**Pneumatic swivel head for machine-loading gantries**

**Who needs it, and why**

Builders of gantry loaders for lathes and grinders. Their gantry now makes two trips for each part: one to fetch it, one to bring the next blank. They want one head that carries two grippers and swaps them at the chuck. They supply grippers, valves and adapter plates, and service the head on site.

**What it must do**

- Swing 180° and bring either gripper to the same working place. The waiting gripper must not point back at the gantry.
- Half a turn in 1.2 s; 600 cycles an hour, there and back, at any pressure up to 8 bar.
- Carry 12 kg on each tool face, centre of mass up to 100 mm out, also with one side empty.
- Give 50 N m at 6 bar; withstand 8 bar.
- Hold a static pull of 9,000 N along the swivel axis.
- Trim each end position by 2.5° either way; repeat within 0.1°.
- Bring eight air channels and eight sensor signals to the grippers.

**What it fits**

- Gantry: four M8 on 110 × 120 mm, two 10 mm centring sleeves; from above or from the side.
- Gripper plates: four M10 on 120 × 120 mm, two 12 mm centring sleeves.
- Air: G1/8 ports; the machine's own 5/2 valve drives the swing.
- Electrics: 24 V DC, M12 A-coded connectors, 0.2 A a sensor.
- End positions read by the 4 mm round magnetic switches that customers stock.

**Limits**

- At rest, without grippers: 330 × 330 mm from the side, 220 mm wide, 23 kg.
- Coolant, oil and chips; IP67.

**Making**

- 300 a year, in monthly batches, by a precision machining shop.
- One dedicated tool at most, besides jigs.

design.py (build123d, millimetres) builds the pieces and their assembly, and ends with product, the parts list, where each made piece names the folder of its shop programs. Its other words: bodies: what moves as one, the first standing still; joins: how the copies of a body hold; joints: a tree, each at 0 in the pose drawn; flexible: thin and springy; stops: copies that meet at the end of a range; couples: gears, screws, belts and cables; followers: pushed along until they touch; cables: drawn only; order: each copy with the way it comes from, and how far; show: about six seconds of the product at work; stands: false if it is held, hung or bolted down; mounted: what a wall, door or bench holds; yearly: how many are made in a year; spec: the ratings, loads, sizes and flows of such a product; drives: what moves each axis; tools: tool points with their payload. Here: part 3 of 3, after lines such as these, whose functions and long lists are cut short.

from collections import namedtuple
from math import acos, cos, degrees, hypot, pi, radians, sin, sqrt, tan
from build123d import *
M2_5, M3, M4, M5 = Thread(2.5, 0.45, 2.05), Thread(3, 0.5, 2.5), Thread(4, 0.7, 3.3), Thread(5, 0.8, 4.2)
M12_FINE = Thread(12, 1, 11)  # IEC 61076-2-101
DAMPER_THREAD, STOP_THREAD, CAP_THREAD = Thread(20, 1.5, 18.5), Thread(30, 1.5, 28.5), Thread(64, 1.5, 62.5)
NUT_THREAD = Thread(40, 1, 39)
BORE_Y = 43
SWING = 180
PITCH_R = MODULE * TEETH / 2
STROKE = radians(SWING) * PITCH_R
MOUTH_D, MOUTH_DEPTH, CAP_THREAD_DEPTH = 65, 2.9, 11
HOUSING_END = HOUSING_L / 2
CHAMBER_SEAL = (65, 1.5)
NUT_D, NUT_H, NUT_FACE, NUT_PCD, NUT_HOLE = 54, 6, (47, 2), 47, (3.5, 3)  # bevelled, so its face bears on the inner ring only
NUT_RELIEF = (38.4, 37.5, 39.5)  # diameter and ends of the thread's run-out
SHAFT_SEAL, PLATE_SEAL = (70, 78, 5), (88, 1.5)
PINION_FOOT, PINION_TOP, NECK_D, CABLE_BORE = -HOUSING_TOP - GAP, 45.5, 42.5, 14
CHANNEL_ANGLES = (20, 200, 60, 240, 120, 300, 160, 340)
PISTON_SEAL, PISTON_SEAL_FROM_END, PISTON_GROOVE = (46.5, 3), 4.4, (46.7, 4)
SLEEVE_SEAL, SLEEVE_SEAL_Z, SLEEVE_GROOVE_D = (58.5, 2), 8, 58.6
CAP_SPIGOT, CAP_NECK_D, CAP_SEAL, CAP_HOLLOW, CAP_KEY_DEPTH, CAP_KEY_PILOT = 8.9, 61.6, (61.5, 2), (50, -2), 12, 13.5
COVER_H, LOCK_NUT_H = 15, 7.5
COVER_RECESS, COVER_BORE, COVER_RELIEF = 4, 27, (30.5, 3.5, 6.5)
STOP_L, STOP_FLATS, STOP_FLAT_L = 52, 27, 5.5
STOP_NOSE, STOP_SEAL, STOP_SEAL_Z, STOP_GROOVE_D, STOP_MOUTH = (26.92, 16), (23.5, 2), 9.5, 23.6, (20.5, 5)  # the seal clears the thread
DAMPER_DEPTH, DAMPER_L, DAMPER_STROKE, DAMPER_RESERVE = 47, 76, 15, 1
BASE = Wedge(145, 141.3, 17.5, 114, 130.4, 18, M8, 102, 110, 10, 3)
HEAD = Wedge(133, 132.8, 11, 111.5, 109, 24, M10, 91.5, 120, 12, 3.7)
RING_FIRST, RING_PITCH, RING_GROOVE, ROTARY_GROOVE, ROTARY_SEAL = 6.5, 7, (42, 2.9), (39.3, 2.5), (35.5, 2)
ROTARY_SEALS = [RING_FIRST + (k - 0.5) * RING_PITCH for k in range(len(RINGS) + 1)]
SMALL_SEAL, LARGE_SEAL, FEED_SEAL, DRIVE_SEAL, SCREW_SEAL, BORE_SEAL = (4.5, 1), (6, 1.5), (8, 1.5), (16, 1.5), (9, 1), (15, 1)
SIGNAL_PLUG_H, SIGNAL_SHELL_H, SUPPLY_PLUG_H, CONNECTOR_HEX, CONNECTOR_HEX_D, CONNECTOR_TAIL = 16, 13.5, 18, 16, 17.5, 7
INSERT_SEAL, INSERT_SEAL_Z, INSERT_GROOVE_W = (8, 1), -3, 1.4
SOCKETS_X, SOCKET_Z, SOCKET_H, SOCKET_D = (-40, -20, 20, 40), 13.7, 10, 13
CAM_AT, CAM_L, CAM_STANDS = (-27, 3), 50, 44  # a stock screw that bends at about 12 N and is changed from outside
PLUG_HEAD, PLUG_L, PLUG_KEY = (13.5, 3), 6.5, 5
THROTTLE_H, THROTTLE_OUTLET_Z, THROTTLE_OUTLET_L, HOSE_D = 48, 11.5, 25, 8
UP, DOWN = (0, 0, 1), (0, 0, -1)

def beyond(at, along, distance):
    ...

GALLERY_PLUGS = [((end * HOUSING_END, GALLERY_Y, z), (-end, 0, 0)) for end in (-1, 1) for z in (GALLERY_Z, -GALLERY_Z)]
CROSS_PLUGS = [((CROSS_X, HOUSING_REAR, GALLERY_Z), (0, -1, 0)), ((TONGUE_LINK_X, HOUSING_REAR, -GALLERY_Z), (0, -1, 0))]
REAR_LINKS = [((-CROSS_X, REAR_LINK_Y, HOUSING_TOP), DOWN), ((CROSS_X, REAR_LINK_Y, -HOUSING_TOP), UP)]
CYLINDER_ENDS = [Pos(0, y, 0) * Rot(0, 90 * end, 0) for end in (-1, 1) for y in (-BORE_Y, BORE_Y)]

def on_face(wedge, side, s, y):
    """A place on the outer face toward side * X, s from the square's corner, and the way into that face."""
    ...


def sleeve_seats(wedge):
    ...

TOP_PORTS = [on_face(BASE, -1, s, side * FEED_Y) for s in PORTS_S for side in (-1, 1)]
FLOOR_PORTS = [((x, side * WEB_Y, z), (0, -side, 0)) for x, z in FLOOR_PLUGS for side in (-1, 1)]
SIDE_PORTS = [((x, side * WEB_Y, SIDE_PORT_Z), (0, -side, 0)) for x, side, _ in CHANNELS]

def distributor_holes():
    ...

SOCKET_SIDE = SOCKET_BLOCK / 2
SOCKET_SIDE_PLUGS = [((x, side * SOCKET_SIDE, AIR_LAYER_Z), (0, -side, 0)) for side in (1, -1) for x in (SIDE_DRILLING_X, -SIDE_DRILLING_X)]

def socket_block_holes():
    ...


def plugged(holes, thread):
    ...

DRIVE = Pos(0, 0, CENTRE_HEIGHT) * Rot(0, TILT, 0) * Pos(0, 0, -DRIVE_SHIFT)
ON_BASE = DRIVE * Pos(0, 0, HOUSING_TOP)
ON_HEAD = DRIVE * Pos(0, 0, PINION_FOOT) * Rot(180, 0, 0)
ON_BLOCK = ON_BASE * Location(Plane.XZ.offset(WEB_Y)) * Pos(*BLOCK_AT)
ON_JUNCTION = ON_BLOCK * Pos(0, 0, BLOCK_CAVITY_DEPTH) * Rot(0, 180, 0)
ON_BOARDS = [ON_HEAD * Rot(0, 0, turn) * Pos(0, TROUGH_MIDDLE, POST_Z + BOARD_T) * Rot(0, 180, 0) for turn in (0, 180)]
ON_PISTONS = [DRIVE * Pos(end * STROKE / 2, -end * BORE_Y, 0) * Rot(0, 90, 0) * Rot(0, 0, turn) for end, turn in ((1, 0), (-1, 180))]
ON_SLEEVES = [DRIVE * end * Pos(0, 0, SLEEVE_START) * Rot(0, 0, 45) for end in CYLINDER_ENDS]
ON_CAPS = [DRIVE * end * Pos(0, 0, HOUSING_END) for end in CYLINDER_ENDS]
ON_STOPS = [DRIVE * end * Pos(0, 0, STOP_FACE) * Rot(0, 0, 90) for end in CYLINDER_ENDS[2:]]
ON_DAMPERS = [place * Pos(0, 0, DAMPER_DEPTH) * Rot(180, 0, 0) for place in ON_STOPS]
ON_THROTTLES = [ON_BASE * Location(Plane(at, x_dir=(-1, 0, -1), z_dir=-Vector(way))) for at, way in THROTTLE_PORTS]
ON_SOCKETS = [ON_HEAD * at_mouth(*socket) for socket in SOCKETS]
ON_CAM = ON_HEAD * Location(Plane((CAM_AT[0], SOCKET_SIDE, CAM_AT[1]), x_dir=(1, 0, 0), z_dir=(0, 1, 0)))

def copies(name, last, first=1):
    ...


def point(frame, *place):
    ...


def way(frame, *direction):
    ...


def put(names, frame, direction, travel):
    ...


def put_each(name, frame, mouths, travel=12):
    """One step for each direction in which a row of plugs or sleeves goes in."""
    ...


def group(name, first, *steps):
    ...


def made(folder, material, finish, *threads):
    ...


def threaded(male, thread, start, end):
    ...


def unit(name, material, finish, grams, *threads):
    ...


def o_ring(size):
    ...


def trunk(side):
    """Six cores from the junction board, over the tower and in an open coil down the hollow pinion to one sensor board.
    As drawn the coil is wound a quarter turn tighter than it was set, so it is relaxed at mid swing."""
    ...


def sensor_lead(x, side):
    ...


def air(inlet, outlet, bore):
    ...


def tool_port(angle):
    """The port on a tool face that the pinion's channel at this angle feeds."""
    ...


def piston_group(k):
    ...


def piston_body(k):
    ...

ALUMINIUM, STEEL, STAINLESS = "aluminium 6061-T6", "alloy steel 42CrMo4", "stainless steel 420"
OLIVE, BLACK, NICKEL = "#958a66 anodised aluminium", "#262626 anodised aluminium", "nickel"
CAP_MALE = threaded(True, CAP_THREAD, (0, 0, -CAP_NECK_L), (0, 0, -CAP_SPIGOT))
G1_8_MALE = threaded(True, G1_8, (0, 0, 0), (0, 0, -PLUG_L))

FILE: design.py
M12_MALE = threaded(True, M12_FINE, (0, 0, 0), (0, 0, -CONNECTOR_TAIL))
SCREW_PLUG = unit("screw plug G1/8, hexagon socket", "steel", "zinc steel", 6, G1_8_MALE)
PIPE_SEAL = unit("sealing ring for G1/8, 10x13.4x0.8, aluminium", "aluminium", "aluminium", 0.1)
DAMPER = "hydraulic shock absorber M20x1.5, piston-tube type for rotary drives from 0.02 m/s, 15 mm stroke, 73 J, 45 kJ/h, with return spring, for pressure chambers to 8 bar"
THROTTLE = "one-way flow control valve G1/8 with pilot-operated check valve and hand vent, banjo elbow, push-in for 8 mm hose and 4 mm pilot hose, 10 bar"
SOCKET = "M12 panel socket, 5-pole A-coded, 60 V 4 A, IP67, with lead and JST SH plug"
SHELL = "screw-in shell M12x1 for a two-piece M12 board plug, IP67"
SIGNAL = "contact carrier of a two-piece M12 board plug, 8-pole A-coded, 30 V 2 A, solder pins"
SUPPLY = "contact carrier of a two-piece M12 board plug, 4-pole A-coded, 250 V 4 A, solder pins"
HEAD_BEARING_NAME, BASE_BEARING_NAME = "angular contact ball bearing 71912 60x85x13", "angular contact ball bearing 71908 40x62x12"
ALONG = way(DRIVE, 1, 0, 0)
MM_PER_DEGREE = radians(PITCH_R)
ROD_OUT = DAMPER_STROKE - DAMPER_RESERVE
TOOL_FACES = [on_face(HEAD, side, HEAD.fixing_middle, 0) for side in (-1, 1)]
CHAMBER_X = HOUSING_END - CAP_SPIGOT + 2
DRIVE_CHAMBERS = [(ON_THROTTLES[k], end * CHAMBER_X, side * end * (BORE_Y + 20)) for k, side in enumerate((-1, 1)) for end in (1, -1)]
VOLTS, SENSOR_MA = 24, 200
RATED_BAR, PEAK_BAR, RATED_TORQUE, PEAK_TORQUE, AXIAL_LOAD = 6, 8, 50, 67, 9000
PAYLOAD = 12  # kg on each tool face

product = {
    "name": "Pneumatic swivel head, 180 degrees, with air and sensor feed-through",
    "yearly": 300,
    "stands": False,
    "mounted": ["Base-1"],
    "pieces": {
        "Housing": made("housing", ALUMINIUM, OLIVE, *[threaded(False, CAP_THREAD, point(end, 0, 0, HOUSING_END - MOUTH_DEPTH), point(end, 0, 0, HOUSING_END - CAP_THREAD_DEPTH)) for end in CYLINDER_ENDS]),
        "Base": made("base", ALUMINIUM, OLIVE),
        "Head": made("head", ALUMINIUM, OLIVE),
        "Air distributor": made("air_distributor", ALUMINIUM, OLIVE),
        "Socket block": made("socket_block", ALUMINIUM, OLIVE, threaded(False, M3, (CAM_AT[0], SOCKET_SIDE, CAM_AT[1]), (CAM_AT[0], SOCKET_SIDE - 8, CAM_AT[1]))),
        "Bearing plate": made("bearing_plate", ALUMINIUM, "anodised aluminium"),
        "Pinion": made("pinion", STEEL, NICKEL, threaded(True, NUT_THREAD, (0, 0, PINION_TOP), (0, 0, NUT_RELIEF[2]))),
        "Bearing nut": made("bearing_nut", STEEL, "blackened steel", threaded(False, NUT_THREAD, (0, 0, NUT_H), (0, 0, 0))),
        "Union spindle": made("union_spindle", STAINLESS, "stainless steel"),
        "Rack piston": made("rack_piston", STEEL, "blackened steel"),
        "Cylinder sleeve": made("cylinder_sleeve", ALUMINIUM, "anodised aluminium"),
        "Domed cap": made("domed_cap", ALUMINIUM, BLACK, CAP_MALE),
        "Stop cover": made("stop_cover", ALUMINIUM, BLACK, CAP_MALE, threaded(False, STOP_THREAD, (0, 0, COVER_H), (0, 0, COVER_RELIEF[2]))),
        "End stop": made("end_stop", STEEL, "blackened steel", threaded(True, STOP_THREAD, (0, 0, STOP_NOSE[1]), (0, 0, STOP_L))),
        "Lock nut": made("lock_nut", ALUMINIUM, BLACK, threaded(False, STOP_THREAD, (0, 0, LOCK_NUT_H), (0, 0, 0))),
        "Connector block": made("connector_block", ALUMINIUM, BLACK),
        "Block gasket": made("block_gasket", "rubber NBR", "black rubber"),
        "Cable cover": made("cable_cover", "aluminium 5052-H32", "anodised aluminium"),
        "Label": made("label", "ABS", "#16406e plastic"),
        "Junction board": made("junction_board", "FR4", "green plastic"),
        "Sensor board": made("sensor_board", "FR4", "green plastic"),
        "Head bearing outer ring": unit(HEAD_BEARING_NAME, "steel", "steel", 115),
        "Head bearing inner ring": unit(HEAD_BEARING_NAME, "steel", "steel", 75),
        "Base bearing outer ring": unit(BASE_BEARING_NAME, "steel", "steel", 68),
        "Base bearing inner ring": unit(BASE_BEARING_NAME, "steel", "steel", 42),
        "Preload shim": unit("shim washer DIN 988 40x50x2, hardened, ground to size", "steel", "steel", 11),
        "Chamber seal": o_ring(CHAMBER_SEAL),
        "Plate seal": o_ring(PLATE_SEAL),
        "Shaft seal": unit("radial shaft seal 70x78x5 NBR", "rubber NBR", "black rubber", 5),
        "Shock absorber": unit(DAMPER, "steel", "blackened steel", 140, threaded(True, DAMPER_THREAD, (0, 0, DAMPER_L - 5), (0, 0, 5.5))),
        "Absorber rod": unit(DAMPER, "steel", "chrome", 14),
        "Guide band": {**unit("split piston guide ring 52x48.9x5.6 POM", "acetal (POM)", "black plastic", 2), "flexible": True},
        "Piston seal": o_ring(PISTON_SEAL),
        "Piston plug": unit("cup plug DIN 443 34, stainless", "stainless steel", "stainless steel", 13),
        "Magnet": {"bought": "MAGNET 10x2.5"},
        "Sleeve seal": o_ring(SLEEVE_SEAL),
        "Cap seal": o_ring(CAP_SEAL),
        "Stop seal": o_ring(STOP_SEAL),
        "Rotary seal": o_ring(ROTARY_SEAL),
        "Drive air seal": o_ring(DRIVE_SEAL),
        "Link air seal": o_ring(LARGE_SEAL),
        "Distributor air seal": o_ring(FEED_SEAL),
        "Spindle air seal": o_ring(SMALL_SEAL),
        "Flange air seal": o_ring(SMALL_SEAL),
        "Flange screw seal": o_ring(SMALL_SEAL),
        "Head air seal": o_ring(LARGE_SEAL),
        "Head screw seal": o_ring(SCREW_SEAL),
        "Cable bore seal": o_ring(BORE_SEAL),
        "Insert seal": o_ring(INSERT_SEAL),
        "Wiring seal": unit("O-ring 111x1.5 NBR, laid in a rectangular groove", "rubber NBR", "black rubber", 0.8),
        "Gallery plug": SCREW_PLUG,
        "Side port plug": SCREW_PLUG,
        "Gallery plug seal": PIPE_SEAL,
        "Side port seal": PIPE_SEAL,
        "Throttle seal": PIPE_SEAL,
        "Breather seal": PIPE_SEAL,
        "Breather": unit("breather vent G1/8 with oil-repellent PTFE membrane, IP67", "brass", NICKEL, 10, G1_8_MALE),
        "Rear link plug": {"bought": "ISO4026 M8x5", "finish": "stainless steel"},
        "Front link plug": {"bought": "ISO4026 M6x5", "finish": "stainless steel"},
        "Base plug": {"bought": "ISO4026 M4x4", "finish": "stainless steel"},
        "Distributor plug": {"bought": "ISO4026 M5x4", "finish": "stainless steel"},
        "Tower plug": {"bought": "ISO4026 M4x4", "finish": "stainless steel"},
        "Block end plug": {"bought": "ISO4026 M5x4", "finish": "stainless steel"},
        "Block side plug": {"bought": "ISO4026 M4x4", "finish": "stainless steel"},
        "Throttle": unit(THROTTLE, "brass", NICKEL, 70, G1_8_MALE),
        "Release ring": unit(THROTTLE, "acetal (POM)", "black plastic", 0.4),
        "Base screw": {"bought": "ISO4762 M10x45"},
        "Distributor screw": {"bought": "ISO4762 M6x25"},
        "Spindle screw": {"bought": "ISO4762 M5x70"},
        "Flange screw": {"bought": "ISO4762 M4x16"},
        "Head screw": {"bought": "ISO4762 M8x75"},
        "Head washer": {"bought": "ISO7089 M8"},
        "Plate screw": {"bought": "ISO10642 M5x14", "finish": "stainless steel"},
        "Block screw": {"bought": "ISO4762 M3x16", "finish": "blackened steel"},
        "Cover screw": {"bought": "ISO7380 M4x8", "finish": "stainless steel"},
        "Board screw": {"bought": "ISO7045 M2.5x6"},
        "Junction screw": {"bought": "ISO7045 M2.5x6"},
        "Switching pin": {"bought": "ISO4762 M3x50", "finish": "stainless steel"},
        "Switching pin nut": {"bought": "ISO4032 M3", "finish": "stainless steel"},
        "Flange dowel": {"bought": "ISO2338 4x10"},
        "Head dowel": {"bought": "ISO2338 5x12"},
        "Housing centring sleeve": unit("centring sleeve 14 g6 x 8, hardened", "stainless steel", "stainless steel", 4),
        "Base centring sleeve": unit("stepped centring sleeve 10 n6/g6 x 7, hardened", "stainless steel", "stainless steel", 2.5),
        "Tool centring sleeve": unit("stepped centring sleeve 12 n6/g6 x 7, hardened", "stainless steel", "stainless steel", 3),
        "Sensor socket": unit(SOCKET, "brass", NICKEL, 8, M12_MALE),
        "Socket insert": unit(SOCKET, "PA6", "black plastic", 2),
        "Signal plug": unit(f"{SHELL}, short", "brass", NICKEL, 8, M12_MALE),
        "Signal insert": unit(SIGNAL, "PA6", "black plastic", 2),
        "Signal contact": unit(SIGNAL, "brass", "brass", 0.1),
        "Supply plug": unit(f"{SHELL}, long", "brass", NICKEL, 14, M12_MALE),
        "Supply insert": unit(SUPPLY, "PA6", "black plastic", 1.5),
        "Supply contact": unit(SUPPLY, "brass", "brass", 0.1),
        "Sensor header": unit("connector JST SH SM03B, 3-pole, keyed, 50 V 1 A", "PA6", "white plastic", 0.1),
        "Trunk header": unit("connector JST SH SM06B, 6-pole, keyed, 50 V 1 A", "PA6", "white plastic", 0.2),
        "Junction header": unit("connector JST SH BM06B, 6-pole, keyed, 50 V 1 A", "PA6", "white plastic", 0.2),
        "Cable grommet": unit("slit cable grommet for a 12 mm hole in a 6 mm wall, 2 x 2.8 mm, NBR", "rubber NBR", "black rubber", 0.8),
    },
    "bodies": {
        "frame": ["Housing-1", "Base-1"],
        "head": ["Head-1", "Pinion-1", "Union spindle-1", "Socket block-1", "Head bearing inner ring-1", "Base bearing inner ring-1", "Preload shim-1",
                 "Bearing nut-1", "Wiring seal-1", "Cable bore seal-1", "Switching pin-1", "Switching pin nut-1", "Cable grommet-3",
                 *[c for name in ("Spindle screw", "Flange screw", "Flange screw seal", "Flange dowel", "Head dowel", "Sensor board", "Trunk header") for c in copies(name, 2)],
                 *[c for name in ("Head screw", "Head washer", "Head screw seal", "Board screw", "Tool centring sleeve", "Block side plug") for c in copies(name, 4)],
                 *[c for name in ("Spindle air seal", "Flange air seal", "Head air seal", "Block end plug", "Sensor socket", "Socket insert", "Sensor header") for c in copies(name, 8)]],
        "front piston": [*piston_body(1), *copies("Magnet", 4)],
        "rear piston": piston_body(2),
        "front rod": ["Absorber rod-1"],
        "rear rod": ["Absorber rod-2"],
    },
    "joins": [
        ["Label-1", "Housing-1", "glue"],
        *[[c, "Rack piston-1", "glue"] for c in copies("Magnet", 4)],
        *[[f"Piston plug-{k}", f"Rack piston-{k}", "press"] for k in (1, 2)],
        ["Head bearing inner ring-1", "Pinion-1", "press"], ["Base bearing inner ring-1", "Pinion-1", "press"],
        ["Shaft seal-1", "Bearing plate-1", "press"],
        # Inserts, contacts and release rings come fixed in their bought connectors and throttles
        *[[f"Release ring-{k}", f"Throttle-{k}", "press"] for k in (1, 2)],
        *[[f"Socket insert-{k}", f"Sensor socket-{k}", "press"] for k in range(1, 9)],
        *[[f"Signal contact-{k}", f"Signal insert-{(k + 7) // 8}", "press"] for k in range(1, 17)],
        *[[c, "Supply insert-1", "press"] for c in copies("Supply contact", 4)],
        # The plugs of the cross drillings and the M12 shells are screwed in with anaerobic thread sealant
        *[[c, host, "glue"] for name, count, host in (("Rear link plug", 2, "Housing-1"), ("Front link plug", 1, "Housing-1"), ("Base plug", 14, "Base-1"),
                                                     ("Distributor plug", 12, "Air distributor-1"), ("Tower plug", 6, "Air distributor-1"),
                                                     ("Block end plug", 8, "Socket block-1"), ("Block side plug", 4, "Socket block-1"),
                                                     ("Signal plug", 2, "Connector block-1"), ("Supply plug", 1, "Connector block-1")) for c in copies(name, count)],
        # What the swing shakes is screwed in with medium-strength thread locker, and can be undone
        *[[c, host, "glue"] for name, count, host in (("Head screw", 4, "Pinion-1"), ("Spindle screw", 2, "Pinion-1"), ("Plate screw", 6, "Housing-1"),
                                                     ("Base screw", 4, "Housing-1"), ("Distributor screw", 4, "Housing-1"), ("Stop cover", 2, "Housing-1"),
                                                     ("Bearing nut", 1, "Pinion-1"), ("Flange screw", 2, "Pinion-1")) for c in copies(name, count)],
        *[[f"Shock absorber-{k}", f"End stop-{k}", "glue"] for k in (1, 2)],
        # The caps come off by their small hexagon for service, so each takes only one drop of low-strength locker
        *[[c, "Housing-1", "glue"] for c in copies("Domed cap", 2)],
        ["Cable grommet-1", "Air distributor-1", "snap"], ["Cable grommet-2", "Base-1", "snap"], ["Cable grommet-3", "Socket block-1", "snap"],
        # Dowels (m6) and centring sleeves (n6) are tapped into H7 seats, a transition fit that the bolted joint traps
        *[[c, host, "press"] for name, count, host in (("Flange dowel", 2, "Pinion-1"), ("Head dowel", 2, "Socket block-1"),
                                                      ("Base centring sleeve", 4, "Base-1"), ("Tool centring sleeve", 4, "Head-1")) for c in copies(name, count)],
        *[[c, "Junction board-1", "solder"] for c in (*copies("Signal contact", 16), *copies("Supply contact", 4), *copies("Junction header", 2))],
        *[[c, f"Sensor board-{k}", "solder"] for k in (1, 2) for c in (*copies("Sensor header", 4 * k, 4 * k - 3), f"Trunk header-{k}")],
    ],

    "joints": [
        {"name": "swivel", "type": "hinge", "on": "frame", "moves": "head", "at": point(DRIVE, 0, 0, 0), "axis": way(DRIVE, *DOWN), "range": [0, SWING]},
        {"name": "front piston", "type": "slide", "on": "frame", "moves": "front piston", "at": point(ON_PISTONS[0], 0, 0, 0), "axis": ALONG, "range": [-STROKE, 0]},
        {"name": "rear piston", "type": "slide", "on": "frame", "moves": "rear piston", "at": point(ON_PISTONS[1], 0, 0, 0), "axis": ALONG, "range": [0, STROKE]},
        {"name": "front damper", "type": "slide", "on": "frame", "moves": "front rod", "at": point(ON_DAMPERS[0], 0, 0, DAMPER_L), "axis": way(ON_DAMPERS[0], *UP), "range": [-DAMPER_RESERVE, ROD_OUT]},
        {"name": "rear damper", "type": "slide", "on": "frame", "moves": "rear rod", "at": point(ON_DAMPERS[1], 0, 0, DAMPER_L), "axis": way(ON_DAMPERS[1], *UP), "range": [-DAMPER_STROKE, 0]},
    ],
    "couples": [
        {"follows": "front piston", "drive": "swivel", "ratio": -MM_PER_DEGREE, "between": ["Rack piston-1", "Pinion-1"]},
        {"follows": "rear piston", "drive": "swivel", "ratio": MM_PER_DEGREE, "between": ["Rack piston-2", "Pinion-1"]},
    ],
    "followers": [
        {"joint": "front damper", "between": ["Absorber rod-1", "Rack piston-1"], "toward": 1},
        {"joint": "rear damper", "between": ["Absorber rod-2", "Rack piston-2"], "toward": 1},
    ],
    "stops": [
        {"joint": "swivel", "at": 0, "between": ["Rack piston-1", "End stop-1"]},
        {"joint": "swivel", "at": SWING, "between": ["Rack piston-2", "End stop-2"]},
    ],
    # Rated at 6 bar, peak at 8 bar; half a turn takes 1.2 s. A payload on one face alone asks 11 N m of it.
    "drives": [{"joint": "swivel", "by": ["Cylinder sleeve-3", "Rack piston-1"], "rated": RATED_TORQUE, "peak": PEAK_TORQUE, "speed": 150, "brake": False}],
    "tools": [{"on": "Head-1", "at": point(ON_HEAD, *at), "payload_kg": PAYLOAD} for at, _ in TOOL_FACES],
    # Air: 6 bar (3 to 8) from the machine's 5/2 valve to the two throttles; its dump valve is the emergency stop.
    # Each throttle's pilot port is fed from a tee in the other's hose, so both check valves shut when the air fails.
    # One rail: 24 V DC, 1.6 A at most, from the machine's 2 A fuse through the 4-pole plug (pin 1 plus, pin 3 0 V) to the junction board,
    # and from there, behind a 1 A slow fuse each, by one six-core trunk (24 V, 0 V, four signals, 0.8 A) to each sensor board.
    # Each of the eight sockets gives one gripper sensor 0.2 A behind its own resettable fuse, which trips by 0.4 A, so a faulty sensor
    # leaves the trunk's 1 A contacts within their rating. A row's four signals come back in order on pins 1 to 4 of its 8-pole plug, and 0 V on pin 7.
    # The trunks are torsion cable (6 x AWG 28, fine strands, PUR, 360 degrees a metre each way), heat-set to an open coil of five turns.
    # The grommets grip 235 mm of it. Of 90 degrees each way the coil takes a third by opening and closing, which leaves 260 degrees a metre.
    # Trunks and leads have 40 mm more at each plug, to draw the boards out; those loops aren't drawn
    # The end-position switches for the housing's slots are sold apart, with their own leads.
    "cables": [trunk(1), trunk(-1), *[sensor_lead(x, side) for side in (1, -1) for x in SOCKETS_X]],
    "order": [
        piston_group(1), piston_group(2),
        *[group(f"sleeve {k}", f"Cylinder sleeve-{k}", put(f"Sleeve seal-{k}", ON_SLEEVES[k - 1], DOWN, 25)) for k in range(1, 5)],
        *[group(f"cap {k}", name, put(f"Cap seal-{k}", ON_CAPS[k - 1], DOWN, 12)) for k, name in enumerate((*copies("Domed cap", 2), *copies("Stop cover", 2)), 1)],
        *[group(f"stop {k}", f"End stop-{k}", put(f"Stop seal-{k}", place, DOWN, 15), put([f"Shock absorber-{k}", f"Absorber rod-{k}"], place, DOWN, 55))
          for k, place in enumerate(ON_STOPS, 1)],
        group("pinion", "Pinion-1", put(copies("Flange dowel", 2), DRIVE, DOWN, 10),
              put(["Head bearing inner ring-1", "Head bearing outer ring-1"], DRIVE, UP, 100)),
        group("plate", "Bearing plate-1", put(["Shaft seal-1", "Plate seal-1"], DRIVE, UP, 10)),
        group("distributor", "Air distributor-1", *[put(f"Rotary seal-{k}", ON_BASE, DOWN, ROTARY_SEALS[k - 1] + 6) for k in range(len(ROTARY_SEALS), 0, -1)],
              *put_each("Distributor plug", ON_BASE, plugged(distributor_holes(), M5)), *put_each("Tower plug", ON_BASE, plugged(distributor_holes(), M4)),
              *put_each("Side port seal", ON_BASE, SIDE_PORTS), *put_each("Side port plug", ON_BASE, SIDE_PORTS)),
        group("base", "Base-1", *put_each("Base plug", ON_BASE, (*TOP_PORTS, *FLOOR_PORTS), 32), *put_each("Base centring sleeve", ON_BASE, sleeve_seats(BASE))),
        group("junction board", "Junction board-1", put(copies("Junction header", 2), ON_JUNCTION, UP, 10),
              *[put([f"Signal insert-{k}", *copies("Signal contact", 8 * k, 8 * k - 7)], ON_BLOCK, UP, 10) for k in (1, 2)],
              put(["Supply insert-1", *copies("Supply contact", 4)], ON_BLOCK, UP, 10), put(copies("Insert seal", 3), ON_BLOCK, UP, 25)),
        group("connectors", "Connector block-1", put([*copies("Signal plug", 2), "Supply plug-1"], ON_BLOCK, UP, 20), put("@junction board", ON_BLOCK, DOWN, 40),
              put(copies("Junction screw", 2), ON_BLOCK, DOWN, 20), put("Block gasket-1", ON_BLOCK, DOWN, 5)),
        *[group(f"sensor board {k}", f"Sensor board-{k}", put([*copies("Sensor header", 4 * k, 4 * k - 3), f"Trunk header-{k}"], ON_BOARDS[k - 1], UP, 10)) for k in (1, 2)],
        group("socket block", "Socket block-1", *put_each("Block end plug", ON_HEAD, plugged(socket_block_holes(), M5)),
              *put_each("Block side plug", ON_HEAD, SOCKET_SIDE_PLUGS),
              *[put([f"Sensor socket-{k}", f"Socket insert-{k}"], place, UP, 15) for k, place in enumerate(ON_SOCKETS, 1)],
              put("Cable grommet-3", ON_HEAD, DOWN, 10), *[put(f"@sensor board {k}", ON_HEAD, UP, 12) for k in (1, 2)],
              put(copies("Board screw", 4), ON_HEAD, UP, 12), put(copies("Head dowel", 2), ON_HEAD, UP, 10)),
        group("head", "Head-1", *put_each("Tool centring sleeve", ON_HEAD, sleeve_seats(HEAD))),
        group("switching pin", "Switching pin-1", put("Switching pin nut-1", ON_CAM, DOWN, 12)),
        {"put": ["Housing-1"]},
        *[step for name in ("Gallery plug seal", "Gallery plug") for step in put_each(name, DRIVE, (*GALLERY_PLUGS, *CROSS_PLUGS))],
        *put_each("Rear link plug", DRIVE, REAR_LINKS),
        put("Front link plug-1", DRIVE, UP, 10), put("Label-1", DRIVE, (0, -1, 0), 5),
        put("Breather seal-1", DRIVE, (0, 1, 0), 5), put("Breather-1", DRIVE, (0, 1, 0), 12),
        *[put(f"@sleeve {k}", place, UP, 110) for k, place in enumerate(ON_SLEEVES, 1)],
        *[put(f"@cap {k}", ON_CAPS[k - 1], UP, 15) for k in (3, 4)],
        *[put(f"@stop {k}", place, UP, 100) for k, place in enumerate(ON_STOPS, 1)], put(copies("Lock nut", 2), DRIVE, (1, 0, 0), 30),
        # The sleeves guide the pistons in. A mandrel in each piston's eccentric plug turns its rack inward and sets its depth:
        # the front one on its stop, the rear one a stroke short of its own. The pinion goes in with the timing marks in line.
        put("@piston 1", DRIVE, (-1, 0, 0), 260), put("@piston 2", DRIVE, (-1, 0, 0), 185),
        put("@pinion", DRIVE, DOWN, 100), put("Preload shim-1", DRIVE, UP, 25),
        put(["Base bearing inner ring-1", "Base bearing outer ring-1"], DRIVE, UP, 25), put("Bearing nut-1", DRIVE, UP, 12),
        put("Link air seal-1", DRIVE, DOWN, 5), put("@plate", DRIVE, DOWN, 20), put(copies("Plate screw", 6), DRIVE, DOWN, 20),
        *[put(f"@cap {k}", ON_CAPS[k - 1], UP, 15) for k in (1, 2)],
        put(copies("Spindle air seal", 8), DRIVE, UP, 5), put("Union spindle-1", DRIVE, UP, 10), put(copies("Spindle screw", 2), DRIVE, UP, 75),
        put("Chamber seal-1", DRIVE, UP, 70), put("@distributor", DRIVE, UP, 75), put(copies("Distributor screw", 4), DRIVE, UP, 35),
        put([*copies("Distributor air seal", 8), *copies("Drive air seal", 2), *copies("Housing centring sleeve", 2)], DRIVE, UP, 10),
        put("@base", DRIVE, UP, 80), put(copies("Base screw", 4), DRIVE, UP, 80),
        # Now head side up, so that every ring is laid into an open pocket. The socket block has its own screws, and stays when the head comes off.
        # The trunks hang from it. They are fed through pinion, tower and base, and the slit grommets close round them.
        put([*copies("Flange air seal", 8), *copies("Flange screw seal", 2), "Cable bore seal-1"], ON_HEAD, UP, 8),
        put("@socket block", ON_HEAD, UP, 12), put(copies("Flange screw", 2), ON_HEAD, UP, 35),
        put([*copies("Head air seal", 8), *copies("Head screw seal", 4), "Wiring seal-1"], ON_HEAD, UP, 10), put("@head", ON_HEAD, UP, 35),
        put(copies("Head washer", 4), ON_HEAD, UP, 75), put(copies("Head screw", 4), ON_HEAD, UP, 145),
        put("Cable grommet-1", ON_BASE, UP, 75), put("Cable grommet-2", ON_BLOCK, UP, 50),
        put("@connectors", ON_BLOCK, UP, 30), put(copies("Block screw", 2), ON_BLOCK, UP, 35),
        put("Cable cover-1", DRIVE, UP, 110), put(copies("Cover screw", 2), DRIVE, UP, 100),
        put("@switching pin", ON_CAM, UP, 45),
        *[put(f"Throttle seal-{k}", place, UP, 5) for k, place in enumerate(ON_THROTTLES, 1)],
        *[put([f"Throttle-{k}", f"Release ring-{k}"], place, UP, 12) for k, place in enumerate(ON_THROTTLES, 1)],
    ],
    "show": [
        {"move": {"swivel": 0}, "seconds": 0.5},
        {"move": {"swivel": SWING}, "seconds": 1.8},
        {"move": {"swivel": SWING}, "seconds": 1},
        {"move": {"swivel": 0}, "seconds": 1.8},
        {"move": {"swivel": 0}, "seconds": 0.9},
    ],
    "spec": {
        "grams": 20600,
        "volts": VOLTS,
        "ip": 67,  # with every plug and socket mated or capped
        "mates": [["Base-1", "M8"], ["Head-1", "M10"], ["Air distributor-1", "G1/8"]],
        "loads": [{"joint": "swivel", "newton_metres": PEAK_TORQUE}, {"in": "Cylinder sleeve-1", "bar": PEAK_BAR},
                  {"on": "Head-1", "newtons": AXIAL_LOAD, "way": way(DRIVE, *DOWN)}],
        "flows": [
            *[air(point(place, THROTTLE_OUTLET_L - 8, 0, THROTTLE_OUTLET_Z), point(DRIVE, x, y, 0), 3) for place, x, y in DRIVE_CHAMBERS],
            *[air(point(ON_BASE, *beyond(*port, PLUG_L + 3)), point(ON_HEAD, *beyond(*tool_port(angle), 3)), 2) for port, angle in zip(SIDE_PORTS, CHANNEL_ANGLES)],
        ],
    },
}
